We need a two-arm vacuum transfer robot for our Generation 5.5 display glass line. It sits in the middle chamber of a cluster tool and swaps sheets between process chambers: one arm takes the finished sheet out, the other puts the next one in. Sheets are 1300 x 1500 x 0.7 mm and weigh 3.4 kg, but rate each fork for 10 kg. We'll build about 12 a year, and I'd like each one to cost us under 140,000 euros, cabinet excluded.

The chamber is fixed. Its flat floor has a 740 mm opening, sixteen M12 threads on an 850 mm circle, and two pairs of 10 mm pins on an 840 mm circle, 40.5° either side of the front-back line. Everything is lowered in from above. There's 950 mm free under the floor and 1150 mm above it. With a sheet on board it has to turn inside a 1450 mm radius. Each fork needs 2380 mm of straight travel, and the slots need 350 mm of lift. Inside it's 1e-4 Pa and 0 to 80 °C; below the floor it's ordinary air.

For throughput: a full fork stroke within 3 s, half a turn within 4 s, the full lift within 2.5 s. It should always be able to take the short way round and never have to unwind. The fork must stay within 2 mm of its straight line, put sheets down repeatably to 0.5 mm, and droop no more than 10 mm at the tips under load. It has to hold its height with the power off, and also while someone works on the lift drive. Supply is three-phase 200 V with 6.5 kW for the motors. Our crane lifts one tonne.

---

**Getting 2380 mm out of a 1450 mm radius**

The fork has to carry a 1500 mm sheet, turn inside the circle, then travel 2380 mm straight. A linear slide would just fit: stroke plus a short carriage makes a rail about 2.7 m long in a 2.9 m circle. But its open balls would run under the glass for the whole stroke, so I take folding arms with closed joints.

Each arm has two links of 850 mm. Retracted, the wrist lies 1104 mm behind the main axis; extended, 1276 mm ahead. The shoulder swings 89° and the elbow 178°. With 700 mm links the same travel takes 118° and 236°, and the elbow drive would have to store that much more.

The shoulders stand side by side, 250 mm off the main axis. Putting both arms on the main axis would mean nested shafts with nested seals. Separate shoulders need one plain seal each.

**One motor per arm**

Driving elbow and wrist separately would add four servos with reducers and seals, and cables in vacuum. At the target cost I don't want them. A 400 mm drum that stands still on the turret drives a 200 mm elbow drum by steel bands; a 120 mm drum fixed to the upper arm drives a 240 mm wrist drum. The 1:2:1 ratio keeps the fork straight. Toothed belts would stretch more and outgas.

The bands are single-ply stainless, 27 x 0.3 mm and 18 x 0.18 mm. Bending on the small drums costs 212 GPa (steel in a wide strip) x 0.3/200 = 320 MPa, and the same for the thin pair. The drum diameters set the ratio, so I hold them to 0.02 mm, or 0.03 mm on the largest.

**Two forks 60 mm apart**

The right arm carries the lower fork from below, the left arm the upper fork from above. That leaves 10 mm between the wrist plates and about 30 mm between the lower sheet and the upper tines. The left forearm must therefore sit high. I raise the whole left upper arm by 100 mm, which puts its top 10 mm under the lower fork. The left elbow then needs a 121 mm spacer; without the rise it would be 221 mm.

The tines are bought carbon-fibre tubes, 60 x 25 x 2 mm, 240 GPa, I = 34,900 mm⁴. A quarter of 10 kg, 1.25 m out from the clamp, bends a tip 3.6 mm; the tube's own weight adds 1.3 mm. The same tube in aluminium would give about 12 and 7 mm, which misses the 10 mm limit. Levelling screws at each root take out the dead-weight part. Each fork has 32 PEEK pads with an FKM ring that grips the glass.

**Loads with an arm out**

I estimate 75 kg for an upper arm, 40 for a forearm and 35 for a fork. Fully out, 10 kg at 2.75 m, the fork at 1.55 m, the forearm at 0.9 m and the upper arm at 0.3 m give 1.4 kN m per arm, 2.8 with both out. A crossed roller bearing of 160 x 295 x 35 mm sees 2M/d = 25 kN at the main axis, against 173 kN static. I use the same bearing at the main axis, shoulders and elbows, which helps the price.

- Shoulder: 45 kg at 1.7 m, 40 kg at 1.28 m and 75 kg at 0.5 m make about 214 kg m². At 1.1 rad/s² that is 236 N m. The controller allows 353 N m; the 160:1 strain wave reducer is rated 402.
- Rotation: two loaded arms, 320 kg taken at 1 m, need 352 N m at 1.1 rad/s². The 89:1 cycloidal reducer is rated 490.
- Lift: about 600 kg moves, 5.9 kN down. Under vacuum the air on the bellows (326 mm mean diameter) pushes up with 8.5 kN, so the load reverses to 2.6 kN up. The drive is rated 10 kN either way.

The lift is a 40 x 10 ball screw with a 3 kW servo through a 2:1 belt. A brake on the motor alone would let go when the belt comes off, so a second one sits on the screw: 32 N m x 2π/0.01 m = 20 kN. But once the screw's support or nut is undone, as it must be to change that brake, neither brake holds the carriage. So it can be locked to the frame at the top of its stroke, for the drive's 10 kN either way: behind each cheek of the carriage, an M20 screw goes through a leg of the upper stop block into the cheek. Should one of them take it all, 14 mm from the leg, it bends with 10 kN x 14 mm / 477 mm³ = 293 MPa; A2-70 stainless yields at 450. Both screws are kept in the left rail pillar, and go back there before the lift runs.

The carriage runs on two size 35 rails, its blocks 184 mm apart in height. The tilting moment pushes each block sideways with 2.8/(2 x 0.184) = 7.6 kN. I don't leave that to friction: each block lies between a shoulder and set screws.

**Keeping motors and wires in air**

Column and turret are hollow and full of air. Both arm motors hang in the column, where their outer corners just fit the 198 mm bore. Magnetic-fluid seals close the spindle and both shoulders; a welded bellows closes the lift. Dry air cools the motors. To turn without unwinding, power, signals and air pass a slip ring under the reducer. Five lines reach the carriage through a chain with a 100 mm bend radius, more than eight diameters of the thickest. The flange's main O-ring faces down, so its groove is a dovetail that holds it.

**Making twelve a year**

Tooling has few parts to pay for it. Arms, turret and wrist plates are milled from 6061 plate; welded links would distort and trap gas in their seams. The carriage is the exception: from solid it needs a 556 x 502 x 278 mm block, about 210 kg, so one sand pattern in A356 pays. It is heat treated to T6 before machining, and its sides taper for draft. Floor and pillars are nickel-plated mild steel, cheap and stiff; covers are rolled stainless sheet; shafts and hubs are turned.

**Assembly and service**

The frame goes up first: rails on their two pillars, these on the floor, dowels reamed once the rails are lined up. Then lift drive, carriage, the other two pillars, flange, bellows, column, turret and shoulders. Upper arms follow, then forearms built on the bench with their forks. The lift belt comes out through the floor, where a guard closes the opening, the arm belts through sealed hatches. Bands are reached through the lids. An 8 mm gauge pin sets the zero of every turning joint; the lift finds its lower limit switch.

**Check against the brief**

- Fork travel 2380 mm, lift 350 mm, endless turning: met.
- Payload 10 kg: met on drive torque and bearing load, with the estimated masses.
- Times: met by calculation. 2.5 s for the fork (55°/s), 3.5 s for half a turn (80°/s), 2.0 s for the lift (250 mm/s).
- Turning radius: met, 1292 mm at the sheet's corner.
- Height: met. 830 mm below the floor; 1027 mm above it with the upper buffers fully squeezed.
- Opening, bolts and pins: met; the drum is 726 mm across its screw heads.
- Straightness: not shown. The drums' tolerances alone can put the sheet's middle 1.3 mm and the tips 1.8 mm off the line; links of 850 ± 0.8 mm (general tolerance) and band stretch come on top. The links need a closer tolerance, then a test.
- Repeatability: to be tested. At full reach the aluminium links grow 1276 mm x 0.0000236 = 0.03 mm per kelvin, so 17 K use up the 0.5 mm; the controller must correct for that.
- Droop: to be tested. It is 4.9 mm from the tube and payload alone. Pads, links, bearings and the thin sheet's own bending come on top, so work out their share before release, and measure it with the first arm fully out.
- Holding height: met by calculation with the power off, also with the belt off, and with the carriage locked at the top for work on the screw, its brake, support or nut.
- Vacuum and temperature: to be tested, starting with a helium leak test. The arm motors' heat is still to be calculated: 100 l/min of air carries off only 2 W per kelvin.
- Supply: met. The ratings, 3 + 1.5 + 2 x 1 = 6.5 kW, leave out losses, but the loads above, all at full speed, take only 1.5 + 0.5 + 2 x 0.23 = 2.5 kW.
- Mass: met by estimate for the one-tonne crane. It is put at 840 kg, and a sum by volumes gives 916, which still leaves 84 kg for slings; weigh the first one.
- Cost: not costed; quotes must be held against the 140,000 euros before any order. Four servos instead of eight, one large bearing size and a single casting pattern serve it.

Weak spots still open: no sensor reports a broken band, so bands need regular inspection until each link has one. The carriage's lock fits only at the top of the stroke, so a lift that is stuck lower down must hang on the crane before its screw is undone; a lock for lower heights isn't in the model yet. The stack of bearing support, spacer and brake hub on the screw must be checked against the supplier's lengths before cutting the spacer.

design.py (build123d, millimetres) builds the pieces and their assembly, and ends with product, the parts list, where each made piece names the folder of its shop programs. Its other words: bodies: what moves as one, the first standing still; joins: how the copies of a body hold; joints: a tree, each at 0 in the pose drawn; stops: copies that meet at the end of a range; couples: gears, screws, belts and cables; springs: their two ends; cables: drawn only; order: each copy with the way it comes from, and how far; show: about six seconds of the product at work; stands: false if it is held, hung or bolted down; mounted: what a wall, door or bench holds; part_of: the larger machine; yearly: how many are made in a year; spec: the ratings, loads, sizes and flows of such a product; drives: what moves each axis; tools: tool points with their payload; unit: two parts of one bought reducer or screw; tolerances: datums, sizes and fits that matter, by piece. Part 1 of 5:

FILE: design.py
"""Dual-arm vacuum transfer robot for Generation 5.5 display glass: lift, endless rotation and two band-coupled arms."""
import math
from collections import defaultdict, namedtuple
from contextlib import contextmanager

from build123d import *


UP, DOWN, RIGHT, LEFT, BACK, FRONT = (0, 0, 1), (0, 0, -1), (1, 0, 0), (-1, 0, 0), (0, 1, 0), (0, -1, 0)
ABOVE, BELOW = (Align.CENTER, Align.CENTER, Align.MIN), (Align.CENTER, Align.CENTER, Align.MAX)
CENTRE = [(0, 0)]


def polar(radius, angle, x=0, y=0):
    return x + radius * math.cos(math.radians(angle)), y + radius * math.sin(math.radians(angle))


def ring(circle, count, start=0, x=0, y=0):
    """Points evenly spaced on a bolt circle of that diameter."""
    return [polar(circle / 2, start + 360 * k / count, x, y) for k in range(count)]


def grid(xs, ys):
    return [(x, y) for x in xs for y in ys]


def plus_minus(size, middle=0):
    return middle - size, middle + size


def mirrored(points):
    """The points, and their images across the x axis."""
    return [(x, way * y) for x, y in points for way in (1, -1)]


# ---------------------------------------------------------------- screws, fits and seals
# ISO metric coarse: pitch, tap drill, clearance hole, counterbore, head diameter, hexagon key
Thread = namedtuple("Thread", "pitch core clear bore head key")
M = {3: Thread(0.5, 2.5, 3.4, 6.5, 5.5, 2.5), 4: Thread(0.7, 3.3, 4.5, 8, 7, 3), 5: Thread(0.8, 4.2, 5.5, 9.5, 8.5, 4), 6: Thread(1, 5, 6.6, 11, 10, 5),
     8: Thread(1.25, 6.8, 9, 14, 13, 6), 10: Thread(1.5, 8.5, 11, 17.5, 16, 8), 12: Thread(1.75, 10.2, 13.5, 20, 18, 10), 20: Thread(2.5, 17.5, 22, 33, 30, 17)}
# In air, the screws of shafts, pulleys and idlers are set with thread lock. In vacuum, screws and dowels are vented and go in dry; the vents are left off
SUNK_HEAD = 2.24  # ISO 10642: head diameter over thread diameter
FIT = 0.04  # play of a spigot in its H7 seat; dowels are m6 in H7
C = 0.8  # lead-in chamfer on spigots and bores
RUN = 0.25  # gap between the parts of a bought unit that turn in each other
SLOT_DEEP = 12  # of the slots for clocking dowels
SET_SCREW = 10  # length of the M5 set screws, and the wall of the hubs that hold them
Seal = namedtuple("Seal", "bore cord")  # FKM O-rings in face grooves
GROOVE_WIDE, GROOVE_DEEP = 1.35, 0.77  # of the cord
CHAMBER_SEAL, BELLOWS_TOP_SEAL, BELLOWS_FOOT_SEAL, MAIN_SEAL_RING = Seal(780, 7), Seal(375, 4), Seal(300, 4), Seal(190, 4)
SPINDLE_SEAL, COLUMN_FOOT_SEAL, COLUMN_TOP_SEAL = Seal(125, 3), Seal(205, 3), Seal(232, 3)
HATCH_SEAL, HUB_SEAL, SHOULDER_SEAL_RING = Seal(168, 3), Seal(220, 4), Seal(112, 3)
DOVETAIL_MOUTH, DOVETAIL_LIP, DOVETAIL_ANGLE, DOVETAIL_ENTRY_D = 6.3, 0.4, 60, 11  # the chamber's groove faces down, so it is a dovetail that keeps its ring in
SEAL_RA, SEAL_PLACE = 0.8, 0.05  # finish and tolerance of every groove's floor and of the land opposite; the lay runs along the ring
TURRET_SEAL = Seal(256, 4)  # across its round ends, which lie about the shoulders

# ---------------------------------------------------------------- axes
LIFT, REACH = 350, 2380
TRIP, OVERTRAVEL = 2, 12  # from each end of the lift's stroke to its limit switch, and to its buffers; the drive stops in between
BUFFER_STROKE = 10  # by which the buffers give when the lift runs into them at full speed; everything else leaves room for it
LINK = 850  # shoulder to elbow, and elbow to wrist
SHOULDER_X = 250
FOLD = 40.5  # the upper arms behind the line of the shoulders, retracted
ELBOW_X, ELBOW_Y = polar(LINK, FOLD, SHOULDER_X)
WRIST_Y = 2 * ELBOW_Y
SWING = FOLD + math.degrees(math.asin((REACH - WRIST_Y) / (2 * LINK)))  # of a shoulder, for the whole reach

# ---------------------------------------------------------------- drum
DRUM_D, DRUM_FLATS, DRUM_CORNER = 720, 700, 15
BASE_T, SEAM_Z, FLANGE_Z = 40, 440, 830
BASE_POCKET_D, BASE_POCKET_DEEP, BASE_POCKETS = 170, 25, [polar(200, a) for a in (180, 240, 300, 0)]
PLUG_RELIEF, PLUG_RELIEF_DEEP = (40, 60, 10, (0, -90)), 5  # under the slip ring's lowest plug
CRATE_HOLES = ring(640, 4, 20)  # M10
COVER_T, COVER_GAP, COVER_SCREW_OFF = 1.5, 0.5, 12
LOWER_ROWS, UPPER_ROWS = (70, 240, 410), (470, 620, 770)
STRIP_T, STRIP_H, STRIP_START = 5, 40, 17  # lap strip behind the seam
SEAM_SCREW_Z, SEAM_ANGLES = 450, (20, 45, 70)
FLANGE_D, FLANGE_T, FLANGE_BORE, FLANGE_WELL_D, FLANGE_WELL = 895, 40, 366, 790, 3
FLANGE_TOP = FLANGE_Z + FLANGE_T
CHAMBER_BOLTS = ring(850, 16)  # M12, into the chamber's floor
JACK_HOLES = [polar(430, a + off) for a in (90, 270) for off in plus_minus(35.5)]  # M12, to lift the flange off its seal
PIN_HOLES = [polar(420, a + off) for a in (90, 270) for off in plus_minus(40.5)]  # for the chamber's 10 mm pins
EYE_HOLES = grid(plus_minus(200), plus_minus(257))  # M12, for lifting eyes

# ---------------------------------------------------------------- pillars and rails
PILLAR_OUT = DRUM_FLATS / 2 - COVER_T
PILLAR_W, PILLAR_HEAD_W, PILLAR_HEAD_H, NECK_W, NECK_L, NECK_CORNER = 110, 146, 30, 86, 65, 9
PILLAR_IN, RAIL_PILLAR_IN, RAIL_SHOULDER, RAIL_SEAT = 320, 300, 305, 310
PILLAR_SCREW_R = 334
FOOT_SCREWS, HEAD_SCREWS, FOOT_DOWELS = [grid([PILLAR_SCREW_R], plus_minus(y)) for y in (40, 60, 22)]  # the dowels are reamed through the bottom plate once the rails are lined up
HEAD_DOWEL = [(PILLAR_SCREW_R, 0)]  # the flange has a hole for one pillar's, and a slot for the other's
RAIL_W, RAIL_H, RAIL_WAIST, RAIL_Z, RAIL_L, RAIL_SINK = 34, 29, 25, 45, 700, 12  # size 35 profile rail
RAIL_SCREWS = [(0, RAIL_Z + 30 + 80 * k) for k in range(9)]
RAIL_LEDGE, RAIL_LEDGE_TOP, RAIL_PUSH_SCREWS = 35, 710, grid([RAIL_SEAT - 3.5], range(66, 700, 124))  # M6 set screws push the rail against its shoulder
BLOCK_H, BLOCK_W, BLOCK_BODY, BLOCK_FLANGE, BLOCK_L, BLOCK_STEEL, BLOCK_GAP = 48, 100, 67, 13, 112, 80, 7.5
BLOCK_X, BLOCK_ZS, BLOCK_HOLES, GUIDE_PLATE_T = RAIL_SEAT - BLOCK_H, (128, 312), grid(plus_minus(41), plus_minus(31)), 3
BLOCK_SCREWS = [(y, z + dz) for z in BLOCK_ZS for y, dz in BLOCK_HOLES]
ACCESS_D = 15
SWITCH_ZS = BLOCK_ZS[0] - BLOCK_STEEL / 2 - TRIP, BLOCK_ZS[1] + BLOCK_STEEL / 2 + LIFT + TRIP  # they sense the steel flange of a block
SWITCH_SIZE, SWITCH_X, SWITCH_SLOT = (82, 12, 26), 264, 6
SWITCH_SCREWS = grid((317, 326), [0])
CLIP_SCREWS, CLIP_CABLE, CLIP_REACH, CLIP_W, CLIP_T = grid([329], (200, 420, 620)), 4, 10, 10, 1.2  # P-clips for the upper switch's cable
CLIP_BEND, CLIP_HOLE, CLIP_GAP = 1, 4.4, 0.2
BUFFER_D, BUFFER_H, BUFFER_STUD = 40, 30, 13  # a pair under and a pair over each cheek of the carriage
BUFFER_PAIR, LIFT_STOPS = grid([0], plus_minus(35)), grid(plus_minus(240), [0])
STOP_BLOCK, STOP_BLOCK_SCREWS, STOP_BLOCK_SEAT = (40, 180, 4, (0, 10)), grid([0], plus_minus(68)), 45

# ---------------------------------------------------------------- bought drives
# flange, length, flange thickness, pilot, screw circle, screw, shaft diameter and length, key
Servo = namedtuple("Servo", "side length flange pilot circle m shaft reach key")
LIFT_SERVO, TURN_SERVO, ARM_SERVO = Servo(130, 290, 12, 110, 145, 8, 28, 63, 8), Servo(100, 200, 10, 95, 115, 6, 24, 55, 8), Servo(80, 205, 10, 70, 90, 6, 19, 40, 6)
PLUG_D, PLUG_L, PLUG_OUT, PLUG_OFF = 0.22, 0.4, 0.63, 0.2  # the two angled plugs half-way along a motor, in widths of its flange
KEY_OUT = 0.375  # of its width: how far a parallel key stands out of its shaft
# HTD belts: pitch, teeth of the driven pulley, the motor's pulley and the belt, width, height of the belt's middle, the idler's diameter and place along the span
Belt = namedtuple("Belt", "pitch driven driver teeth width z idler along")
LIFT_BELT, TURN_BELT, ARM_BELT = Belt(8, 48, 24, 92, 30, 64, 60, 100), Belt(5, 80, 32, 162, 25, 200, 44, 154), Belt(5, 48, 30, 122, 15, 945, 44, 96)
TAKE_UP, IDLER_HUB, IDLER_THROW = 2, 25, 4  # an eccentric idler on the belt's back takes up two teeth, and sets the tension
BELT_LAND, BELT_TOOTH, BELT_GROOVE, BELT_BACK = 0.11, 0.3, 0.33, 0.24  # of the pitch
PULLEY_FLANGE, PULLEY_HUB, INPUT_THREAD = 1.5, 8.5, 12  # the last: depth of the threads in the reducers
# bolted crossed roller bearings: bore, outside, width, inner and outer screw circles, screw, depth of its counterbore
Bearing = namedtuple("Bearing", "bore d width inner outer m sink")
JOINT_BEARING, WRIST_BEARING = Bearing(160, 295, 35, 184, 270, 10, 11), Bearing(90, 210, 25, 112, 187, 8, 8.5)
INNER_SCREWS, OUTER_SCREWS = ring(JOINT_BEARING.inner, 12, 15), ring(JOINT_BEARING.outer, 12, 15)
WRIST_INNER_SCREWS, WRIST_OUTER_SCREWS = ring(WRIST_BEARING.inner, 12), ring(WRIST_BEARING.outer, 12)
OUTER_RELIEF_D, INNER_FACE_D = 240, 210  # what touches one ring of the large bearing stays clear of the other
# hollow-shaft magnetic-fluid seals: shaft, pilot, body, flange and its thickness, height of body and sleeve, screws
Ferro = namedtuple("Ferro", "shaft pilot body flange thick height sleeve screws m")
MAIN_FERRO, SHOULDER_FERRO = Ferro(150, 176, 205, 250, 12, 58, 70, ring(228, 8, 22.5), 8), Ferro(75, 100, 120, 156, 10, 48, 60, ring(138, 6), 6)


def pitch_radius(belt, teeth):
    return teeth * belt.pitch / (2 * math.pi)


def belt_span(belt):
    """The distance between the pulleys' axes."""
    large, small, length = pitch_radius(belt, belt.driven), pitch_radius(belt, belt.driver), (belt.teeth - TAKE_UP) * belt.pitch
    span = length / 3
    for _ in range(8):
        lean = math.asin((large - small) / span)
        span = (length - math.pi * (large + small) - 2 * lean * (large - small)) / (2 * math.cos(lean))
    return span


# ---------------------------------------------------------------- lift drive
SCREW_Y, SCREW_D, SCREW_LEAD, SCREW_Z, SCREW_TOP = 240, 40, 10, 224, 764
JOURNAL_D, JOURNAL_L, JOURNAL_THREAD, DRIVE_END_D, DRIVE_END_L, TOP_JOURNAL_L = 30, 134, 25, 25, 41, 21
SCREW_KEY, SCREW_KEY_L, SCREW_KEY_Z = 8, 25, SCREW_Z - JOURNAL_L - DRIVE_END_L / 2
END_WASHER_D, END_WASHER_T, END_THREAD = 36, 5, 22  # an M8 screw draws the pulley up against the journal
NUT_D, NUT_L, NUT_FLANGE_D, NUT_FLANGE_T, NUT_FLATS, NUT_Z = 63, 93, 93, 14, 70, 308
NUT_SCREWS = [polar(39, a + off, 0, SCREW_Y) for a in (0, 180) for off in (-45, -15, 15, 45)]
HOUSING_TOP, HOUSING_ROOF, HOUSING_SEAT = 112, 18, 64
LIFT_BELT_ANGLE = -17
LIFT_MOTOR = polar(belt_span(LIFT_BELT), LIFT_BELT_ANGLE, 0, SCREW_Y)
LIFT_MOTOR_ANGLE = 41  # its sides stand square to the drum's radius
HOUSING_SCREWS = grid([-70], plus_minus(45, SCREW_Y)) + [polar(r, LIFT_BELT_ANGLE + off, 0, SCREW_Y) for r, off in ((147, 27.5), (183, -22))]
GUARD_OVER = 13  # the belt's guard laps over its opening in the bottom plate
SUPPORT_SIDE, SUPPORT_CORNER, SUPPORT_H, SUPPORT_PILOT, SUPPORT_PILOT_L = 93, 8, 30, 75, 32  # FK30 support unit, 62 long
SUPPORT_SCREWS, SUPPORT_SINK, SUPPORT_SLEEVE, SUPPORT_SLEEVE_L = ring(95, 4, 45), 15, 44, 52  # the sleeve: its inner rings and collars
SUPPORT_Z, SUPPORT_BOSS_D, SUPPORT_RECESS_D, SUPPORT_RECESS_Z = 140, 124, 116, 98  # it stands on a boss of the housing; its screws' heads lie in a recess of the roof
LOCK_NUT_D, LOCK_NUT_H, LOCK_NUT_SUNK, SCREW_SPACER_D = 50, 20, 3, 42
LOCK_NUT_TOP = SUPPORT_Z - SUPPORT_PILOT_L + LOCK_NUT_SUNK
# a spring-applied brake on the screw itself holds the lift if its belt breaks or is taken off
BRAKE_D, BRAKE_H, BRAKE_HUB_D, BRAKE_HUB_L, BRAKE_SCREWS, BRAKE_GLAND = 148, 64, 48, 30, ring(132, 3, 90), (86, 180, 210)  # the gland: radius, angle, height
BRAKE_PLATE_T, BRAKE_PLATE_BORE, BRAKE_PLATE_PLAY = 20, 50, 0.1
SUPPORT_TOP = SUPPORT_Z + SUPPORT_H
BRAKE_Z = SUPPORT_TOP + BRAKE_PLATE_T
TOP_BEARING_D, TOP_BEARING_W, JOURNAL_TIGHT, CIRCLIP_T, CIRCLIP_BORE = 62, 16, 0.01, 1.5, 28.6  # 6206 on a k5 journal, and a DIN 471 ring
BRACKET_W, BRACKET_T, BRACKET_NOSE = 100, 26, 45
BRACKET_SCREWS, BRACKET_SEAT = grid(plus_minus(30), [SCREW_TOP + BRACKET_T / 2]), 17

# ---------------------------------------------------------------- carriage and rotation drive
CARRIAGE_TOP, DECK_T, DECK_W, RING_D, RING_Z, SKIRT_D, SKIRT_Z = 360, 30, 96, 370, 287, 284, 240
CHEEK_X, CHEEK_T, CHEEK_W, CHEEK_Z, RIB_T, RIB_Z, RIB_ROOT_Z = BLOCK_X - GUIDE_PLATE_T, 34, 148, BASE_T + BUFFER_H + OVERTRAVEL, 26, 210, 265
# The tilting moment crosses the rail blocks' seats sideways, so each block lies between a shoulder and two M8 set screws. The shoulder ends short of the limit switches
LEDGE_X, LEDGE_GAP, BLOCK_PUSH_SCREWS = 278, 2, grid([BLOCK_X + BLOCK_FLANGE / 2], (122, 150, 290, 318))
LEDGE_OFF = (SWITCH_SIZE[2] + SWITCH_SLOT) / 2 + OVERTRAVEL + BUFFER_STROKE  # from a switch's middle, at that end of the stroke
LEDGE_ENDS = SWITCH_ZS[0] + LEDGE_OFF, SWITCH_ZS[1] - LIFT - LEDGE_OFF
LUG_D, CHAIN_PAD_W, CHAIN_PAD_Y = 124, 90, -200
CAST_DRAFT, CAST_FILLET, RIB_FILLET, CAST_STOCK, CORE_PRINT, NUT_SEAT_D = 1.5, 5, 4, 3, 30, 98
STOP_BLOCK_Z = CARRIAGE_TOP + LIFT + OVERTRAVEL + BUFFER_H
# For work on the ball screw, two M20 screws lock the carriage at the top of its stroke, each through a stop block's leg into a cheek. Otherwise they stay in a rail pillar
LOCK_M, LOCK_Z, LOCK_DEEP, LOCK_LEG, LOCK_LEG_Z, LOCK_PARK = 20, 330, 22, (78, 100), 660, grid([326], (595, 675))  # the leg: from and to, along y
MAIN_BEARING_Z, RELIEF = 315, 3
TURN_PLATE_T, TURN_PLATE_D, TURN_PLATE_NOSE, TURN_MOTOR_ANGLE = 20, 280, 72, -45
TURN_MOTOR = polar(belt_span(TURN_BELT), TURN_MOTOR_ANGLE)
TURN_PLATE_SCREWS = ring(252, 8, 22.5)
CYCLO_FLANGE_D, CYCLO_FLANGE_T, CYCLO_D, CYCLO_PILOT, CYCLO_OUT_D, CYCLO_OUT_Z = 220, 16, 185, 12, 150, 295
CYCLO_IN_D, CYCLO_BORE, CYCLO_IN_Z, CYCLO_RATIO = 75, 49, 213, 89
CYCLO_SCREWS, CYCLO_OUT_SCREWS, CYCLO_IN_SCREWS, CYCLO_OUT_SEAT = ring(203, 12), ring(114, 8, 22.5), ring(62, 6), 50
SPINDLE_TOP, SPINDLE_BORE, PILOT = 465, 50, 3
FITTING_RING_T, FITTING_RING_BORE = 2, 80
SPINDLE_SCREWS, SPINDLE_DOWELS, CYCLO_DOWEL, SPINDLE_DOWEL_DEEP = ring(100, 8, 22.5), ring(100, 2), ring(114, 1), 15  # the dowels carry the torque
TUBE_D, TUBE_BORE, TUBE_FLANGE_D, TUBE_FLANGE_T, TUBE_END = 44, 38, 76, 10, 158
TUBE_SCREWS, EXHAUST_D, EXHAUST_Z = ring(62, 3), 6.6, 182.5  # the cooling air leaves the tube through four holes
SLIP_D, SLIP_Z, SLIP_TOP, SLIP_HUB_TOP, SLIP_CORE, SLIP_TAB_T = 110, 55, 150, 178, 40, 6
SLIP_PORT_R, SLIP_PORT_ZS, AIR_PORT_D, ROTOR_SOCKET_Z = 70, (124, 96, 70), 12, 170  # power, air and signals enter the slip ring from the front
Plug = namedtuple("Plug", "thread d")  # keyed circular plugs with a coupling nut; each has a size of its own, so that none fits another's socket
POWER_PLUG, SIGNAL_PLUG, ROTOR_PLUG, PLUG_NUT_L, PLUG_BODY_L = Plug(23, 26), Plug(17, 21), Plug(28, 32), 10, 35
STAY, STAY_FLATS, STAY_STUD = polar(118, 135), 10, 12
SEAL_PLATE_D, SEAL_PLATE_T, SEAL_PLATE_SPIGOT = 360, 25, 5
SEAL_PLATE_TOP = CARRIAGE_TOP + SEAL_PLATE_T
SEAL_PLATE_SCREWS = ring(335, 8, 22.5)
BELLOWS_D, BELLOWS_BORE, BELLOWS_FOLDS, BELLOWS_FOOT_BORE, BELLOWS_FOOT_T = 356, 300, 45, 256, 12
BELLOWS_FLANGE_D, BELLOWS_FLANGE_T, BELLOWS_TOP = 440, 16, FLANGE_TOP - FLANGE_WELL
BELLOWS_FOOT_SCREWS, BELLOWS_TOP_SCREWS = ring(276, 12), ring(408, 12)
# the chain hangs across the front of the drum, and bends its thickest cable on more than eight diameters
CHAIN_W, CHAIN_H, CHAIN_WALL, CHAIN_BEND, CHAIN_PITCH, CHAIN_FOOT_T = 66, 26, 3, 100, 30, 4
CHAIN_Y, CHAIN_FIXED_X, CHAIN_LOOP_Z, CHAIN_TOP = -239, -2 * CHAIN_BEND, 170, 396
CHAIN_LINES, CHAIN_LINE_GAP = (12, 10, 6, 7, 9), 3  # diameters: power for the arms and the rotation, air, signals for the rotation and the arms
CHAIN_POST = (20, 50)  # flat bar
CHAIN_POST_AT = CHAIN_FIXED_X - (CHAIN_H + CHAIN_POST[0]) / 2, CHAIN_Y
CHAIN_POST_SCREWS, CHAIN_MOVING_SCREWS = grid([CHAIN_POST_AT[0]], plus_minus(15, CHAIN_Y)), grid(plus_minus(25), [CHAIN_PAD_Y + 10])
CLEAT_X, CLEAT_Y, CLEAT, CLEAT_WINDOW, LANE_PITCH = -182, -76, (112, 16, 20), (76, 17), 15  # the five lines lie side by side on the floor, under a cleat in front of the carriage's cheek
CLEAT_SCREWS = grid(plus_minus(48, CLEAT_X), [CLEAT_Y])
# Clamps grip the lines: three up a post, one at each end of the chain, and one on a lug of the rotation plate on the way to the slip ring
CABLE_CLAMP, CABLE_CLAMP_SCREWS, CABLE_SQUEEZE, UPSTAND_T = (84, 20, 23), grid(plus_minus(36), [0]), 0.6, 8
RISER_POST, RISER_POST_AT, RISER_CLAMP_ZS = (90, 20), (-210, -158), (110, 225, 340)  # flat bar
RISER_POST_SCREWS = grid(plus_minus(15, RISER_POST_AT[0]), [RISER_POST_AT[1]])
CABLE_LUG_X, CABLE_LUG_Y, CABLE_LUG_CORNER, CABLE_LUG_NOTCH = -98, -186, 6, (-20, -186, 25)  # the notch clears the chain: x, y and radius

# ---------------------------------------------------------------- connector panel and junction board
PANEL_ANGLE, PANEL_R, PANEL_W, PANEL_H, PANEL_T, PANEL_BEND = 135, 290, 210, 220, 2, 2
PANEL_WING, PANEL_ROOF, PANEL_FOOT, PANEL_OPENING = 50, 66, 30, 17  # the opening in the cover: degrees to each side
PANEL_FOOT_SCREWS = grid(plus_minus(88), [-18])
SOCKETS, SOCKET_CUT, SOCKET_HOLES = grid(plus_minus(45), [72]), (35, 86), grid(plus_minus(16), plus_minus(51.5))  # size 16B rectangular connectors
SOCKET_FLANGE, SOCKET_HOOD, SOCKET_REAR = (43, 114, 4), 28, 20
AIR_INLET, AIR_INLET_THREAD, AIR_INLET_FLATS, AIR_INLET_NUT, AIR_INLET_REAR = (0, 40), 14, 17, 4, 18  # bulkhead push-in fitting for the cooling air
AIR_INLET_HOLE = AIR_INLET_THREAD + 0.5
CLINCH_HOLE, CLINCH_SHANK, CLINCH_D, CLINCH_H = 5.4, 0.9, 7.9, 2  # M4 self-clinching nuts
BOARD_SIZE, BOARD_T, BOARD_Y, BOARD_OFF, STANDOFF_D = (130, 64), 1.6, 175, 10, 4.2
BOARD_HOLES = grid(plus_minus(60), plus_minus(27)) + grid([0], plus_minus(27))
BOARD_PLUGS, BOARD_PLUG_H = {"J1": (-30, -20), "J2": (42, 20), "J3": (-16, 20), "J4": (-42, 20), "J5": (22, -20), "J6": (42, -20)}, 7
CELL, CELL_PEGS, CELL_PEG_D = (32, 0), [(-23.2, 6), (23.2, -6)], 2.6  # the holder for an AA cell
EARTH, EARTH_LUG_T, EARTH_LUG_L = (-120, 200), 1, 24

# ---------------------------------------------------------------- column and turret
COLUMN_D, COLUMN_BORE, COLUMN_SEAT_D, FOOT_T, FOOT_SPIGOT = 250, 198, 200, 26, 5
COLUMN_Z = SPINDLE_TOP - PILOT + FOOT_T
COLUMN_FOOT_SCREWS = ring(230, 12, 15)
COLUMN_SCREW_R, COLUMN_SCREW_SINK = 107, 13  # down through the turret, inside its seals
COLUMN_SCREWS, COLUMN_DOWEL = mirrored([polar(COLUMN_SCREW_R, a) for a in range(40, 141, 25)]), [polar(COLUMN_SCREW_R, 52.5)]
TURRET_Z, TURRET_TOP, TURRET_W, TURRET_LID_T, EDGE = 920, 1005, 400, 25, 1.5
TURRET_SPLIT = TURRET_TOP - TURRET_LID_T
TURRET_FLOOR, BELT_ROOM_W, REDUCER_FLOOR, REDUCER_ROOM_D = 12, 110, 30, 230
HOSE_AT, RETURN_HOLE_D, RETURN_HOLES = (0, -47), 14, grid([0], (0, 46))  # the cooling air blows into the turret, and returns along the motors
HOSE_FITTING_FLATS, HOSE_FITTING_D, HOSE_FITTING_H, HOSE_FITTING_STUD, HOSE_FITTING_BORE, HOSE_INSERT = 12, 11.8, 19, 5, 3, 17  # M6 push-in fitting
HATCH_X, HATCH_BORE, HATCH_D, HATCH_FLAT, HATCH_T = 218, 160, 216, 91, 10  # under each shoulder, to reach its belt and idler
HATCH_SCREWS = mirrored([polar(98, a) for a in (30, 85, 138)])
SHOULDERS = grid(plus_minus(SHOULDER_X), [0])
TURRET_SCREWS = grid((-200, -100, 0, 100, 200), plus_minus(180)) + [polar(180, a + off, x) for a, x in ((0, SHOULDER_X), (180, -SHOULDER_X)) for off in (-70, -35, 0, 35, 70)]
TURRET_DOWELS = [(150, 180), (-50, -180)]
ARM_MOTOR_X = SHOULDER_X - belt_span(ARM_BELT)

# ---------------------------------------------------------------- shoulders; heights from the turret's top
RISE = {1: 0, -1: 100}  # of the right and the left upper arm
HUB_D, HUB_FLANGE_D, HUB_FLANGE_T, HUB_STEP, HUB_NECK_D, HUB_H, HUB_SPIGOT = 250, 290, 12, 30, 222, 55, 20
HUB_SCREWS = ring(270, 12)
HUB_DOWEL, FIXED_DOWEL, FIXED_SCREWS = ring(270, 1, 105), INNER_SCREWS[:1], INNER_SCREWS[1:]  # they clock the hub on the turret, and the shoulder pulley on the hub
CLOCK_HOLE_DEEP, CLOCK_SLOT_DEEP = 15, 18  # for a dowel that reaches through a joint's bearing in place of a screw
# size 45 strain wave unit
WAVE_FLANGE_D, WAVE_FLANGE_T, WAVE_D, WAVE_DEEP, WAVE_OUT_D, WAVE_OUT_Z = 195, 16, 160, 44, 134, 32
WAVE_IN_D, WAVE_SHAFT_D, WAVE_BORE, WAVE_IN_Z, WAVE_RATIO = 70, 62, 52, -52, 160
WAVE_SCREWS, WAVE_OUT_SCREWS, WAVE_IN_SCREWS = ring(180, 18), ring(100, 12), ring(61, 6)
OUTPUT_FLANGE_D, OUTPUT_FLANGE_T, OUTPUT_ROOM_D = 144, 10, 150
BAR_W, BAR_L, BAR_T, BAR_Z, BAR_SINK, BAR_PLAY = 90, 454, 20, 103, 8.5, 0.1  # drive bar; heights from the upper arm's underside
# Twelve screws of 12 kN on a friction shim hold 2100 N m between shaft and bar without play; the brake gives 820 at most
BAR_CENTRE_SCREWS, BAR_RECESS_D, SHIM_D, SHIM_BORE, SHIM_T = ring(59, 12), 74, 73, 44, 0.2
BAR_END_SCREWS = grid(plus_minus(25), plus_minus(217))
STOP_D, STOP_H, STOP_BORE, STOP_R, STOP_PIN, STOP_SUNK = 34, 40, 20.5, 150, 20, 20  # a loose buffer on a steel pin
STOP_CLEAR = math.degrees(math.asin((BAR_W + STOP_D) / 2 / STOP_R)) + 1.5  # from the bar's centre line at the end of its range
FIXED_HEADING = 30  # of the right shoulder pulley on its hub
STOP_ANGLES = [FOLD + 90 - FIXED_HEADING + turn for turn in (STOP_CLEAR, -SWING - STOP_CLEAR)]

# ---------------------------------------------------------------- links; x from the inner joint, z from the underside
Link = namedtuple("Link", "inner outer depth wall skin")  # radii at the two joints
UPPER, FORE = Link(240, 175, 130, 16, 9), Link(175, 140, 85, 14, 8)
UPPER_Z, FORE_Z = 1040, {1: 1185, -1: 1400}
LID_T, LID_LIP, LID_GAP, LID_CORNER = 4, 4, 0.5, 10
VENT_D, FORE_VENTS, ARM_VENTS = 5.5, *[[(first + 130 * k, 0) for k in range(3)] for first in (305, 370)]


def beside(link, x, inset):
    """The point at x that lies that far inside the link's left side."""
    slope = (link.inner - link.outer) / LINK
    return x, (link.inner - inset - x * slope) / math.sqrt(1 - slope ** 2)


SHOULDER_FLOOR, SHOULDER_BEARING_Z, SHOULDER_ROOM_R, ROOM_CORNER = 24, 20, 208, 36
SHOULDER_LID_CORNER, SHOULDER_LID_SIDE, SHOULDER_LID_END = 50, 205, (255, 64)
SHOULDER_LID_SCREWS = [polar(223, a) for a in (130, 180, 230)] + mirrored([beside(UPPER, 130, 13), (298, 45)])
ARM_ROOM_X, ARM_DEEP_END, ELBOW_ROOF_Z, ELBOW_BEARING_Z = 200, 680, 87, 107
ARM_LID_X, ELBOW_COVER_X, ELBOW_COVER_T = 187, 664, 10
# the long lids close their links against twisting, so their screws stand close
ARM_LID_SCREWS = mirrored([beside(UPPER, 205 + 55 * k, 10.5) for k in range(9)] + [(ARM_LID_X + 6.5, 110)])
ELBOW_COVER_SCREWS = [polar(UPPER.outer - 8.5, a, LINK) for a in (-90, -45, 0, 45, 90)] + mirrored([beside(UPPER, x, 8.5) for x in (680, 765)])
ELBOW_COVER_DOWELS, COVER_DOWEL_DEEP = mirrored([beside(UPPER, 808, 8.5)]), 7.5
GAUGE_HOLE_D, GAUGE_HOLE_Z = 20, 60
ZERO_BLOCK, ZERO_BLOCK_Y, ZERO_SCREWS = (36, 20, 10), 163, grid(plus_minus(12), [0])
ELBOW_FLOOR, ELBOW_SEAT, ELBOW_ROOM_R, FORE_CORNER = 22, 11, 155, 28
ELBOW_LID_CORNER, ELBOW_LID_END = 41, (190, 62)
ELBOW_LID_SCREWS = [polar(165, a) for a in (70, 125, 180, 235, 290)]
FORE_ROOM_X, FORE_DEEP_END, WRIST_SKIN, FORE_LID_X, FORE_LID_END = 150, 665, 18, 137, 790
FORE_LID_SCREWS = mirrored([beside(FORE, 160 + 61 * k, 9.7) for k in range(11)])
WRIST_POST_SCREWS = [polar(45, a) for a in range(-135, 136, 30)]
WINDOWS, WINDOW, WINDOW_LID, WINDOW_SCREWS = [(735, 0)] + mirrored([(775, 107)]), (88, 24), (120, 44), grid(plus_minus(53), [0])
TIP_FLAT, TIP_HOLE_D, TIP_COVER, TIP_SCREWS = 136, 25, (56, 60), grid(plus_minus(20), [0])

# ---------------------------------------------------------------- zero marks
# With the arms retracted and the rotation at 0, a gauge pin passes through a reamed hole on one side of each joint into a slot on the other
ZERO_PIN_D, ZERO_NOTCH = 8, 8
TURN_ZERO_ANGLE, TURN_ZERO_Z, TURN_ZERO_TOP = 120, 302, 308  # through the carriage into the spindle's flange, from the air side
SHOULDER_ZERO_R = 185  # through the drive bar into the shoulder pulley, under the shoulder lid
ELBOW_ZERO_ANGLE = 90 + 2 * FOLD  # through the forearm into the zero block, under the elbow lid
WRIST_ZERO_ANGLE, WRIST_ZERO_Z = FOLD - 90, 75  # from behind, through the forearm's wall into the wrist pulley's flange

# ---------------------------------------------------------------- band drives
# pitch diameters, width of each of the two bands, height of their middle in the link, thickness, from the large drum to the farther turnbuckle, pretension in N
# A drum holds the ends of its two bands in seats. clock: the angle midway between these, from the line of centres, retracted
# Each band is a single ply. It bends on the small drum with 320 MPa, and with pretension and drive stays under a third of its yield strength
Band = namedtuple("Band", "large small width z thick turnbuckle pretension clock")
UPPER_BAND, FORE_BAND = Band(400, 200, 27, 55, 0.3, 580, 1000, FIXED_HEADING - FOLD), Band(240, 120, 18, FORE.depth / 2, 0.18, 740, 400, -FOLD)
BAND_GAP = 2
SMALL_CLOCK, SMALL_SPREAD = 90, 90  # a small drum's seats lie that far to each side, a large drum's one above the other; no weld comes within 60 degrees of leaving its drum
ELBOW_CLOCK = 180 - 2 * FOLD - SMALL_CLOCK  # between a small pulley and the link that carries it
# The drums' diameters set the ratio, and so how straight the fork runs: each has its tolerance
Drum = namedtuple("Drum", "band d tolerance clock spread")  # here the clock angle is the one in the pulley itself
SHOULDER_DRUM, ELBOW_DRUM = Drum(UPPER_BAND, UPPER_BAND.large, 0.03, 0, 0), Drum(UPPER_BAND, UPPER_BAND.small, 0.02, 0, SMALL_SPREAD)
WRIST_DRUM, POST_DRUM = Drum(FORE_BAND, FORE_BAND.large, 0.02, 0, 0), Drum(FORE_BAND, FORE_BAND.small, 0.02, 180, SMALL_SPREAD)
# A band ends in a tab that its maker welds on. The tab lies flush in its seat, whose wall takes the pull; two screws hold it down by its ledge
TAB_L, TAB_WELD, TAB_T, TAB_LEDGE, TAB_CORNER, TAB_INSET, TAB_PLAY, TAB_SCREWS = 40, 16, 8, 4, 4.5, 2, 0.1, grid((2, 13), [0])
TURNBUCKLE, TURNBUCKLE_GAP = (30, 12), 20  # those of a forearm come under its elbow lid, one at each end of the reach
DRUM_LOW, DRUM_HIGH = plus_minus(UPPER_BAND.width + 2.5, UPPER_BAND.z)
FIXED_BORE, FIXED_SKIRT_D, FIXED_SEAT, LIGHTENING_D = 152, 350, 16, 44
LIGHTENING = [polar(142, a) for a in (42, 70, 98, 153, 180, 207, 262, 290, 318)]  # between the stops
ELBOW_PULLEY_BORE, ELBOW_PULLEY_ROOM_D, ELBOW_PULLEY_ROOM_Z, SPACER_BORE, SPIGOT = 130, 150, 78, 140, 6
ELBOW_DOWEL, ELBOW_PULLEY_SCREWS = INNER_SCREWS[1:2], INNER_SCREWS[4::3]  # these screws hold the pulley to its bearing, also with the forearm off; the others come down through the forearm
FOREARM_SCREWS = [point for point in INNER_SCREWS if point not in ELBOW_DOWEL + ELBOW_PULLEY_SCREWS]
SPACER_DOWEL_DEEP = 21  # the tall spacer passes the clocking on with a dowel of its own
POST_D, POST_BORE, POST_Z, POST_BOSS_D, POST_BOSS_Z, POST_TOP, POST_SEAT = 66, 28, 4, 100, 14, 45, 5.5
POST_CIRCLE = ring(44, 6, 180)  # a dowel in the first place, screws in the others
STEADY_BORE, STEADY_D, STEADY_W, STEADY_Z = 60, 78, 10, 11  # thin section ball bearing
POST_PULLEY_TOP = 64
# the wrist unit; heights from the forearm's closed face
WRIST_POST_D, WRIST_POST_BORE, WRIST_BEARING_Z, WRIST_RIM_Z, WRIST_FLANGE_Z, WRIST_FLANGE_D, WRIST_BORE = 136, 60, 48, 21, 66, 246, 160
WRIST_GAP = 10
WRIST_TOP = FORE.depth + WRIST_GAP + PILOT
PLATE_SCREWS, PLATE_DOWEL_R, PLATE_SEAT = ring(226, 8, 22.5), 113, 17

# ---------------------------------------------------------------- forks; x and y from the lower fork's wrist
PLATE_W, PLATE_T, PLATE_FRONT, PLATE_BACK, PLATE_SKIN, PLATE_CORNER, HUB_POCKET_D, HUB_POCKET_FLOOR = 1180, 50, -230, -20, 4, 16, 196, 12
PLATE_Z = {1: FORE_Z[1] + FORE.depth + WRIST_GAP, -1: FORE_Z[-1] - WRIST_GAP - PLATE_T}
ROOM_FRONT, ROOM_STEP, ROOM_FAR, ROOM_NEAR, PLATE_LID_OVER = -214, -100, (-824, -34), (-135, 99), 13
PLATE_ROOM = [(-193, ROOM_FRONT), (-307, ROOM_FRONT), (-307, ROOM_STEP), (-443, ROOM_STEP), (-443, ROOM_FRONT), (-707, ROOM_FRONT), (-707, ROOM_STEP),
              (ROOM_FAR[0], ROOM_STEP), ROOM_FAR, ROOM_NEAR, (ROOM_NEAR[0], ROOM_STEP), (-193, ROOM_STEP)]
PLATE_POCKET = [(213, -220), (-63, -220), (-63, -135), (132, -135), (132, 50), (330, -26), (330, -106), (213, -106)]
LID_RIM = PLATE_LID_OVER / 2
PLATE_LID_SCREWS = (grid((-250, -470, -575, -680), [ROOM_FRONT - LID_RIM]) + grid((-164, -375, -770), [ROOM_STEP - LID_RIM]) + [(ROOM_FAR[0] - LID_RIM, -68), (ROOM_NEAR[0] + LID_RIM, 0)]
                    + [(x, ROOM_NEAR[1] + LID_RIM + (x - ROOM_NEAR[0]) * (ROOM_FAR[1] - ROOM_NEAR[1]) / (ROOM_FAR[0] - ROOM_NEAR[0])) for x in range(-170, -800, -75)])
PLATE_VENTS = [(-250 - 200 * k, -60) for k in range(3)]  # in the lid
TINE_XS = (-525, -125, 125, 525)
TINE_W, TINE_H, TINE_WALL, TINE_L, TINE_ROOT = 60, 25, 2, 2090, -124
TINE_NUT_D, TINE_NUT_H = 10, 3  # threaded inserts inside the top wall, for the pads
SLOT_END, SLOT_CORNER, SADDLE_W, SADDLE_T, SADDLE_PLAY, SADDLE_RELIEF = -117, 7, 102, 12, 0.5, 0.5
CLAMP_T = PLATE_T - SADDLE_T - TINE_H
SADDLE_SCREWS, SADDLE_SEAT = grid(plus_minus(42), (-216, -188, -160, -132)), 32
ROOT_SCREWS, ROOT_SEAT, LEVEL_SCREWS = grid(plus_minus(15), (-200, -142)), 6, grid(plus_minus(20), (-220, -132))
INSERT_L, INSERT_BOND, INSERT_WINDOW, INSERT_VENT_D = 112, 0.1, (64, 16), 5.5
CAP_T, CAP_PLUG, CAP_PLAY = 3, 56, 0.15
CAP_VENT_D, CAP_VENTS = 3.4, grid(plus_minus(24), [SADDLE_T + TINE_H / 2])
PAD_D, PAD_T, PAD_SINK, PAD_BOSS_D, PAD_LEDGE = 25, 4, 1, 20, 2
PAD_RING = Seal(19, 2.5)  # of square section, stretched over the boss; it stands proud and grips the glass
PAD_TOP = PAD_LEDGE + PAD_RING.cord
PAD_YS = [TINE_ROOT - TINE_L + 43 + 200 * k for k in range(8)]
GLASS = (1300, 1500, 0.7)


# ================================================================ features that many pieces share
def spots(points, level, way=UP):
    """Places on the face at that level which looks toward way. A point gives the two other coordinates, in the order x, y, z."""
    axis = [abs(k) for k in way].index(1)
    return [Location(Plane((*p[:axis], level, *p[axis:]), z_dir=way)) for p in points]


def radial(radius, angles, z):
    """Places on a cylinder about z, looking outward."""
    return [Location(Plane((*polar(radius, a), z), z_dir=(*polar(1, a), 0))) for a in angles]


def turned(points, angles):
    """The points, repeated at each of these turns about the origin."""
    return [polar(math.hypot(x, y), math.degrees(math.atan2(y, x)) + a) for a in angles for x, y in points]


def shifted(points, *origins):
    return [(x + dx, y + dy) for dx, dy in origins for x, y in points]


def holes(places, d, depth):
    with Locations(*places):
        Cylinder(d / 2, depth, align=BELOW, mode=Mode.SUBTRACT)


def bored(places, d, depth):
    """A seat that locates something, with its lead-in."""
    holes(places, d, depth)
    with Locations(*places):
        Cone(d / 2, d / 2 + C, C, align=BELOW, mode=Mode.SUBTRACT)


def tapped(places, m, depth=None):
    """Blind threads, two diameters deep unless stated, with the tap drill running on below them."""
    holes(places, m, depth or 2 * m)
    holes(places, M[m].core, (depth or 2 * m) + 2.5 * M[m].pitch)


def counterbored(places, m, sink, depth):
    holes(places, M[m].clear, depth)
    holes(places, M[m].bore, sink)


def countersunk(places, m, depth):
    holes(places, M[m].clear, depth)
    with Locations(*places):
        Cone(m / 2, SUNK_HEAD * m / 2, (SUNK_HEAD - 1) * m / 2, align=BELOW, mode=Mode.SUBTRACT)


def raise_up(sketch, low, high, mode=Mode.ADD):
    extrude(Pos(0, 0, low) * sketch, high - low, dir=UP, mode=mode)


def sink(sketch, low, high):
    raise_up(sketch, low, high, Mode.SUBTRACT)


def break_rims(part, *levels):
    """Chamfers the outline of the faces at these heights."""
    faces = [f for f in part.faces().filter_by(Axis.Z) if any(abs(f.center().Z - z) < 1e-6 for z in levels)]
    chamfer([e for f in faces for e in f.outer_wire().edges()], EDGE)


def disc(d, at=(0, 0), bore=0):
    with BuildSketch() as sketch:
        with Locations(at):
            Circle(d / 2)
            if bore:
                Circle(bore / 2, mode=Mode.SUBTRACT)
    return sketch.sketch


def oblong(width, height, corner, at=(0, 0)):
    with BuildSketch() as sketch:
        with Locations(at):
            RectangleRounded(width, height, corner) if corner else Rectangle(width, height)
    return sketch.sketch


def stadium(span, width):
    with BuildSketch() as sketch:
        SlotCenterToCenter(span, width) if span else Circle(width / 2)
    return sketch.sketch


def dowel_slot(at, d=8, fixed=(0, 0), span=4):
    """For a dowel beside a spigot or a first dowel: it points to that, so it only clocks the piece."""
    return Location((*at, 0), (0, 0, math.degrees(math.atan2(at[1] - fixed[1], at[0] - fixed[0])))) * stadium(span, d + FIT / 2)


def wraps(circles):
    """Counter-clockwise round circles (x, y, radius): each with the next, the normal where the outline reaches it, and the angle turned on it."""
    pairs = list(zip(circles, circles[1:] + circles[:1]))
    normals = [math.degrees(math.atan2(b[1] - a[1], b[0] - a[0]) - math.acos((a[2] - b[2]) / math.dist(a[:2], b[:2]))) for a, b in pairs]
    return [(a, b, before, (after - before) % math.copysign(360, a[2])) for (a, b), before, after in zip(pairs, normals[-1:] + normals, normals)]


def hull(*circles):
    """The outline of tangents and arcs round circles; one with a negative radius presses it in from outside."""
    with BuildSketch() as sketch:
        with BuildLine():
            for a, b, start, turn in wraps(circles):
                if a[2]:
                    CenterArc(a[:2], abs(a[2]), start + 180 * (a[2] < 0), turn)
                Line(polar(a[2], start + turn, *a[:2]), polar(b[2], start + turn, *b[:2]))
        make_face()
    return sketch.sketch


def belt_course(wheels):
    """The arcs and straights of a pitch line: length, wheel, normal at the start, angle turned."""
    return [part for a, b, start, turn in wraps(wheels)
            for part in ((a[2] * math.radians(turn), a, start, turn), (math.dist(*[polar(c[2], start + turn, *c[:2]) for c in (a, b)]), a, start + turn, 0))]


def belt_wheels(belt):
    """Driven pulley, idler and motor pulley, at the pitch line; the idler stands where it takes up the belt's length."""
    near, far = 0, belt.idler
    for _ in range(30):
        aside = (near + far) / 2
        wheels = [(0, 0, pitch_radius(belt, belt.driven)), (belt.along, -aside, -belt.idler / 2 - BELT_BACK * belt.pitch), (belt_span(belt), 0, pitch_radius(belt, belt.driver))]
        near, far = (aside, far) if sum(part[0] for part in belt_course(wheels)) > belt.teeth * belt.pitch else (near, aside)
    return wheels


def idler_at(belt, angle, origin, throw=0):
    """The idler's axis or, with its throw, its screw, for a belt that leaves the driven pulley at that angle."""
    x, y, _ = belt_wheels(belt)[1]
    return shifted(turned([(x - throw, y)], [angle]), origin)[0]


def rounded(points, radius=0):
    """A polygon with round corners; a third number gives a corner a radius of its own."""
    with BuildSketch() as sketch:
        corners = [p[:2] for p in points]
        clockwise = sum(a[0] * b[1] - a[1] * b[0] for a, b in zip(corners, corners[1:] + corners[:1])) < 0
        Polygon(*(corners[::-1] if clockwise else corners), align=None)
        for x, y, r in ((*p, radius)[:3] for p in points):
            if r:
                fillet(sketch.vertices().sort_by_distance((x, y, 0))[0], r)
    return sketch.sketch


def bevelled(section):
    """The corners (radius, z) of a turned section; a third number is a chamfer there."""
    corners = []
    for before, point, after in zip(section[-1:] + section, section, section[1:] + section[:1]):
        for other in (before, after) if len(point) > 2 else ():
            share = point[2] / math.dist(point[:2], other[:2])
            corners.append((point[0] + share * (other[0] - point[0]), point[1] + share * (other[1] - point[1])))
        corners += [point] * (len(point) == 2)
    return corners


def spin(section, mode=Mode.ADD):
    revolve(Plane.XZ * rounded(bevelled(section)), Axis.Z, mode=mode)


def sleeve(outside, bore, low, high, edge=0):
    """The section of a plain ring."""
    corner = (edge,) * bool(edge)
    return [(bore / 2, low), (outside / 2, low, *corner), (outside / 2, high, *corner), (bore / 2, high)]


def groove(seal, at=(0, 0), span=0):
    """The groove of an O-ring, which lies against its inner wall; span draws it out to an oval."""
    with BuildSketch() as sketch:
        with Locations(at):
            add(stadium(span, seal.bore + 2 * GROOVE_WIDE * seal.cord))
            add(stadium(span, seal.bore), mode=Mode.SUBTRACT)
    return sketch.sketch


def cut_groove(seal, z, at=(0, 0), span=0):
    sink(groove(seal, at, span), z - GROOVE_DEEP * seal.cord, z)


def seal_line(seal):
    """The radius on which an O-ring seals."""
    return (seal.bore + seal.cord) / 2


def lane_offset(line):
    """Of one of the chain's lines, from the middle of the chain or of a clamp."""
    return CHAIN_W / 2 - CHAIN_WALL - sum(CHAIN_LINES[:line]) - CHAIN_LINES[line] / 2 - (line + 0.5) * CHAIN_LINE_GAP


def clamp_screws(*clamps, z=0):
    return [clamp * screw for clamp in clamps for screw in spots(CABLE_CLAMP_SCREWS, z)]


# ================================================================ drum
def drum_outline(inset=0):
    with BuildSketch() as outline:
        Circle(DRUM_D / 2 - inset)
        Rectangle(DRUM_FLATS - 2 * inset, DRUM_FLATS - 2 * inset, mode=Mode.INTERSECT)
        fillet([v for v in outline.vertices() if abs(max(abs(v.X), abs(v.Y)) - DRUM_FLATS / 2 + inset) < 1e-4], DRUM_CORNER - inset)
    return outline.sketch


def sector(start, end):
    return rounded([(0, 0), polar(DRUM_D, start), polar(DRUM_D, end)])


PANEL_PLACE = Location(Plane((*polar(PANEL_R, PANEL_ANGLE), BASE_T), x_dir=(*polar(1, PANEL_ANGLE + 90), 0), z_dir=(*polar(1, PANEL_ANGLE), 0)))
PANEL_BASE_SCREWS = turned([(PANEL_R + out, along) for along, out in PANEL_FOOT_SCREWS], [PANEL_ANGLE])
QUARTERS, SIDES = (0, 90, 180, 270), (0, 180)

def make_bottom_plate():
    with BuildPart() as part:
        raise_up(drum_outline(), 0, BASE_T)
        holes(spots(BASE_POCKETS, 0, DOWN) + spots(CENTRE, BASE_T), BASE_POCKET_D, BASE_POCKET_DEEP)  # the slip ring dips into the middle one
        sink(oblong(*PLUG_RELIEF), BASE_T - PLUG_RELIEF_DEEP, BASE_T)
        sink(housing_room(), 0, BASE_T)  # the lift belt goes in and out here
        sink(housing_room(GUARD_OVER + LID_GAP), 0, LID_T)
        tapped(spots(GUARD_SCREWS, LID_T, DOWN), 4)
        counterbored(spots(turned(FOOT_SCREWS, QUARTERS), 0, DOWN), 12, 13, BASE_T)
        holes(spots(turned(FOOT_DOWELS, SIDES), BASE_T), 10, BASE_T)
        tapped(spots(HOUSING_SCREWS, BASE_T), 10)
        holes(spots(CRATE_HOLES, BASE_T), 10, BASE_T)
        holes(spots(shifted(BUFFER_PAIR, *LIFT_STOPS), BASE_T), 8, BASE_T)
        counterbored(spots(CHAIN_POST_SCREWS + RISER_POST_SCREWS, 0, DOWN), 8, 15, BASE_T)
        tapped(spots(PANEL_BASE_SCREWS + CLEAT_SCREWS + [EARTH], BASE_T), 5, 11)
    return part.part


DOVETAIL_FLOOR = FLANGE_Z + GROOVE_DEEP * CHAMBER_SEAL.cord
DOVETAIL_W = DOVETAIL_MOUTH + 2 * (DOVETAIL_FLOOR - FLANGE_Z - DOVETAIL_LIP) / math.tan(math.radians(DOVETAIL_ANGLE))
DOVETAIL_ENTRY = (seal_line(CHAMBER_SEAL), 0)


def dovetail_section():
    half = [(DOVETAIL_MOUTH / 2, FLANGE_Z), (DOVETAIL_MOUTH / 2, FLANGE_Z + DOVETAIL_LIP), (DOVETAIL_W / 2, DOVETAIL_FLOOR)]
    return [(seal_line(CHAMBER_SEAL) + way * r, z) for way in (1, -1) for r, z in half[::way]]


def head_dowel_slot():
    return dowel_slot(*turned(HEAD_DOWEL, [180]), 10)


def make_mounting_flange():
    with BuildPart() as part:
        raise_up(disc(FLANGE_D), FLANGE_Z, FLANGE_TOP)
        break_rims(part, FLANGE_TOP)
        holes(spots(CENTRE, FLANGE_TOP), FLANGE_WELL_D, FLANGE_WELL)
        holes(spots(CENTRE, FLANGE_TOP), FLANGE_BORE, FLANGE_T)
        cut_groove(BELLOWS_TOP_SEAL, BELLOWS_TOP)
        spin(dovetail_section(), Mode.SUBTRACT)
        sink(disc(DOVETAIL_ENTRY_D, DOVETAIL_ENTRY), FLANGE_Z, DOVETAIL_FLOOR)  # lets the cutter in, vents the groove, and takes a pick to lift the ring out
        counterbored(spots(CHAMBER_BOLTS, FLANGE_TOP), 12, 13, FLANGE_T)
        holes(spots(JACK_HOLES, FLANGE_TOP), 12, FLANGE_T)
        holes(spots(PIN_HOLES, FLANGE_TOP), 10, FLANGE_T)
        tapped(spots(EYE_HOLES, BELLOWS_TOP), 12)  # every hole inside the chamber's seal is blind
        tapped(spots(BELLOWS_TOP_SCREWS, BELLOWS_TOP), 8)
        tapped(spots(turned(HEAD_SCREWS, QUARTERS), FLANGE_Z, DOWN), 10)
        tapped(spots(shifted(STOP_BLOCK_SCREWS, *LIFT_STOPS), FLANGE_Z, DOWN), 8, 17)
        holes(spots(HEAD_DOWEL, FLANGE_Z, DOWN), 10, 17)
        sink(head_dowel_slot(), FLANGE_Z, FLANGE_Z + CLOCK_SLOT_DEEP)
    return part.part


def make_stop_block():
    """Carries a pair of the upper buffers, and passes their force straight into the flange. Its leg takes a screw that locks the carriage."""
    with BuildPart() as part:
        raise_up(oblong(*STOP_BLOCK), LOCK_LEG_Z, FLANGE_Z)
        sink(oblong(2 * STOP_BLOCK[0], 2 * STOP_BLOCK[1], 0, (0, LOCK_LEG[0] - STOP_BLOCK[1])), LOCK_LEG_Z, STOP_BLOCK_Z)  # leaves the leg behind the carriage's cheek
        holes(spots([(0, LOCK_Z + LIFT)], LOCK_LEG[1], BACK), LOCK_M, LOCK_LEG[1] - LOCK_LEG[0])
        tapped(spots(BUFFER_PAIR, STOP_BLOCK_Z, DOWN), 8)
        counterbored(spots(STOP_BLOCK_SCREWS, STOP_BLOCK_Z, DOWN), 8, FLANGE_Z - STOP_BLOCK_SEAT - STOP_BLOCK_Z, FLANGE_Z - STOP_BLOCK_Z)
    return part.part


def make_chain_post():
    """Backs the cable chain's fixed run, and carries its end."""
    with BuildPart() as part:
        raise_up(oblong(*CHAIN_POST, 0, CHAIN_POST_AT), BASE_T, CARRIAGE_TOP)
        tapped(spots(CHAIN_POST_SCREWS, BASE_T, DOWN), 8, 17)
        tapped(spots(CHAIN_POST_SCREWS, CARRIAGE_TOP), 5)
    return part.part


# A clamp's place: x runs across the lines, and z stands on the face that they lie on
RISER_CLAMPS = [Location(Plane((RISER_POST_AT[0], RISER_POST_AT[1] + RISER_POST[1] / 2, z), RIGHT, BACK)) for z in RISER_CLAMP_ZS]
FIXED_CLAMP, MOVING_CLAMP = [Location(Plane((x - out[0] * CHAIN_LINES[0] / 2, CHAIN_Y, CHAIN_TOP - CABLE_CLAMP[1] / 2), BACK, out)) for x, out in ((CHAIN_FIXED_X, RIGHT), (0, LEFT))]
LUG_CLAMP = Location(Plane((CABLE_LUG_X, CABLE_LUG_Y, SKIRT_Z - TURN_PLATE_T / 2), RIGHT, FRONT))


def make_riser_post():
    """Carries the chain's lines from the floor up to its fixed end, clear of carriage and bellows."""
    with BuildPart() as part:
        raise_up(oblong(*RISER_POST, 0, RISER_POST_AT), BASE_T, CARRIAGE_TOP)
        tapped(spots(RISER_POST_SCREWS, BASE_T, DOWN), 8, 17)
        holes(clamp_screws(*RISER_CLAMPS), 5, RISER_POST[1])
    return part.part


def make_cable_clamp():
    """Presses the lines against a flat face, each in a groove that is a little shallower than the line."""
    length, width, height = CABLE_CLAMP
    with BuildPart() as part:
        raise_up(oblong(length, width, 2), 0, height)
        with BuildSketch(Plane.XZ):
            for line, d in enumerate(CHAIN_LINES):
                with Locations((lane_offset(line), -CABLE_SQUEEZE)):
                    SlotCenterToCenter(d, d, rotation=90)
        extrude(amount=width / 2, both=True, mode=Mode.SUBTRACT)
        mouths = [e for side in plus_minus(width / 2) for e in part.edges().filter_by_position(Axis.Y, side, side)]
        fillet([e for e in mouths if abs(e.center().X) < CHAIN_W / 2 and 0 < e.center().Z < height], C)
        holes(spots(CABLE_CLAMP_SCREWS, height), M[5].clear, height)
    return part.part


def pillar_outline():
    """Across the drum's side and up; the head's ears take the screws that go up into the flange."""
    neck = FLANGE_Z - PILLAR_HEAD_H
    half = [(PILLAR_W / 2, BASE_T), (PILLAR_W / 2, neck - NECK_L - 20, NECK_CORNER), (NECK_W / 2, neck - NECK_L, NECK_CORNER), (NECK_W / 2, neck, NECK_CORNER),
            (PILLAR_HEAD_W / 2, neck), (PILLAR_HEAD_W / 2, FLANGE_Z)]
    return rounded(half + [(-p[0], *p[1:]) for p in half[::-1]])


def pillar_body(inside):
    extrude(Plane.YZ.offset(inside) * pillar_outline(), PILLAR_OUT - inside, dir=RIGHT)
    tapped(spots(FOOT_SCREWS, BASE_T, DOWN), 12)
    holes(spots(HEAD_SCREWS, FLANGE_Z), M[10].clear, PILLAR_HEAD_H)
    tapped(spots(grid(plus_minus(COVER_SCREW_OFF), LOWER_ROWS + UPPER_ROWS), PILLAR_OUT, RIGHT), 5)


def rail_room(near):
    """The rail pillar's inner face, from near across to the ledge for the set screws."""
    low, high, far = BASE_T - 10, FLANGE_Z + 10, PILLAR_HEAD_W / 2 + 10
    return rounded([(near, low), (RAIL_LEDGE, low), (RAIL_LEDGE, RAIL_LEDGE_TOP, 0), (far, RAIL_LEDGE_TOP), (far, high), (near, high)], NECK_CORNER)


RAIL_STEPS = (-PILLAR_HEAD_W / 2 - 10, RAIL_PILLAR_IN, RAIL_SHOULDER), (-RAIL_W / 2, RAIL_SHOULDER, RAIL_SEAT)  # room for the blocks, and the rail's seat


def make_rail_pillar():
    with BuildPart() as part:
        pillar_body(RAIL_PILLAR_IN)
        for near, top, floor in RAIL_STEPS:
            extrude(Plane.YZ.offset(top) * rail_room(near), floor - top, dir=RIGHT, mode=Mode.SUBTRACT)
        tapped(spots(RAIL_SCREWS, RAIL_SEAT, LEFT), 8)
        tapped(spots(LOCK_PARK, -PILLAR_W / 2, FRONT), LOCK_M, 46)
        holes(spots(RAIL_PUSH_SCREWS, PILLAR_W / 2, BACK), 6, PILLAR_W / 2 - RAIL_LEDGE)
        holes(spots(BLOCK_SCREWS, PILLAR_OUT, RIGHT), ACCESS_D, PILLAR_OUT - RAIL_PILLAR_IN)  # for the driver to the blocks' screws
        holes(spots(FOOT_DOWELS, BASE_T, DOWN) + spots(HEAD_DOWEL, FLANGE_Z), 10, 15)
        tapped(spots(shifted(SWITCH_SCREWS, *grid([0], SWITCH_ZS)) + CLIP_SCREWS, PILLAR_W / 2, BACK), 4, 9.5)
    return part.part


def make_cover_pillar():
    """The rear one carries the ball screw's top bracket."""
    with BuildPart() as part:
        pillar_body(PILLAR_IN)
        counterbored(spots(BRACKET_SCREWS, PILLAR_OUT, RIGHT), 8, PILLAR_OUT - PILLAR_IN - BRACKET_SEAT, PILLAR_OUT - PILLAR_IN)
    return part.part


def cover_screws(rows):
    return spots(grid([COVER_SCREW_OFF], rows), DRUM_FLATS / 2, RIGHT), spots(grid([COVER_SCREW_OFF], rows), DRUM_FLATS / 2, BACK)


def cover_sheet(low, high, rows):
    """A quarter of the drum's skin, from the middle of one flat to the middle of the next."""
    with BuildSketch() as skin:
        add(drum_outline())
        add(drum_outline(COVER_T), mode=Mode.SUBTRACT)
        with Locations((COVER_GAP, COVER_GAP)):
            Rectangle(DRUM_D, DRUM_D, align=Align.MIN, mode=Mode.INTERSECT)
    raise_up(skin.sketch, low + COVER_GAP, high - COVER_GAP)
    holes(sum(cover_screws(rows), []), M[5].clear, COVER_T)


def make_lower_cover():
    with BuildPart() as part:
        cover_sheet(BASE_T, SEAM_Z, LOWER_ROWS)
    return part.part


def make_panel_cover():
    with BuildPart() as part:
        cover_sheet(BASE_T, SEAM_Z, LOWER_ROWS)
        sink(sector(*plus_minus(PANEL_OPENING, 45)), BASE_T, BASE_T + PANEL_H)
    return part.part


def make_upper_cover():
    with BuildPart() as part:
        cover_sheet(SEAM_Z, FLANGE_Z, UPPER_ROWS)
        holes(radial(DRUM_D / 2, SEAM_ANGLES, SEAM_SCREW_Z), M[5].clear, 2 * COVER_T)
    return part.part
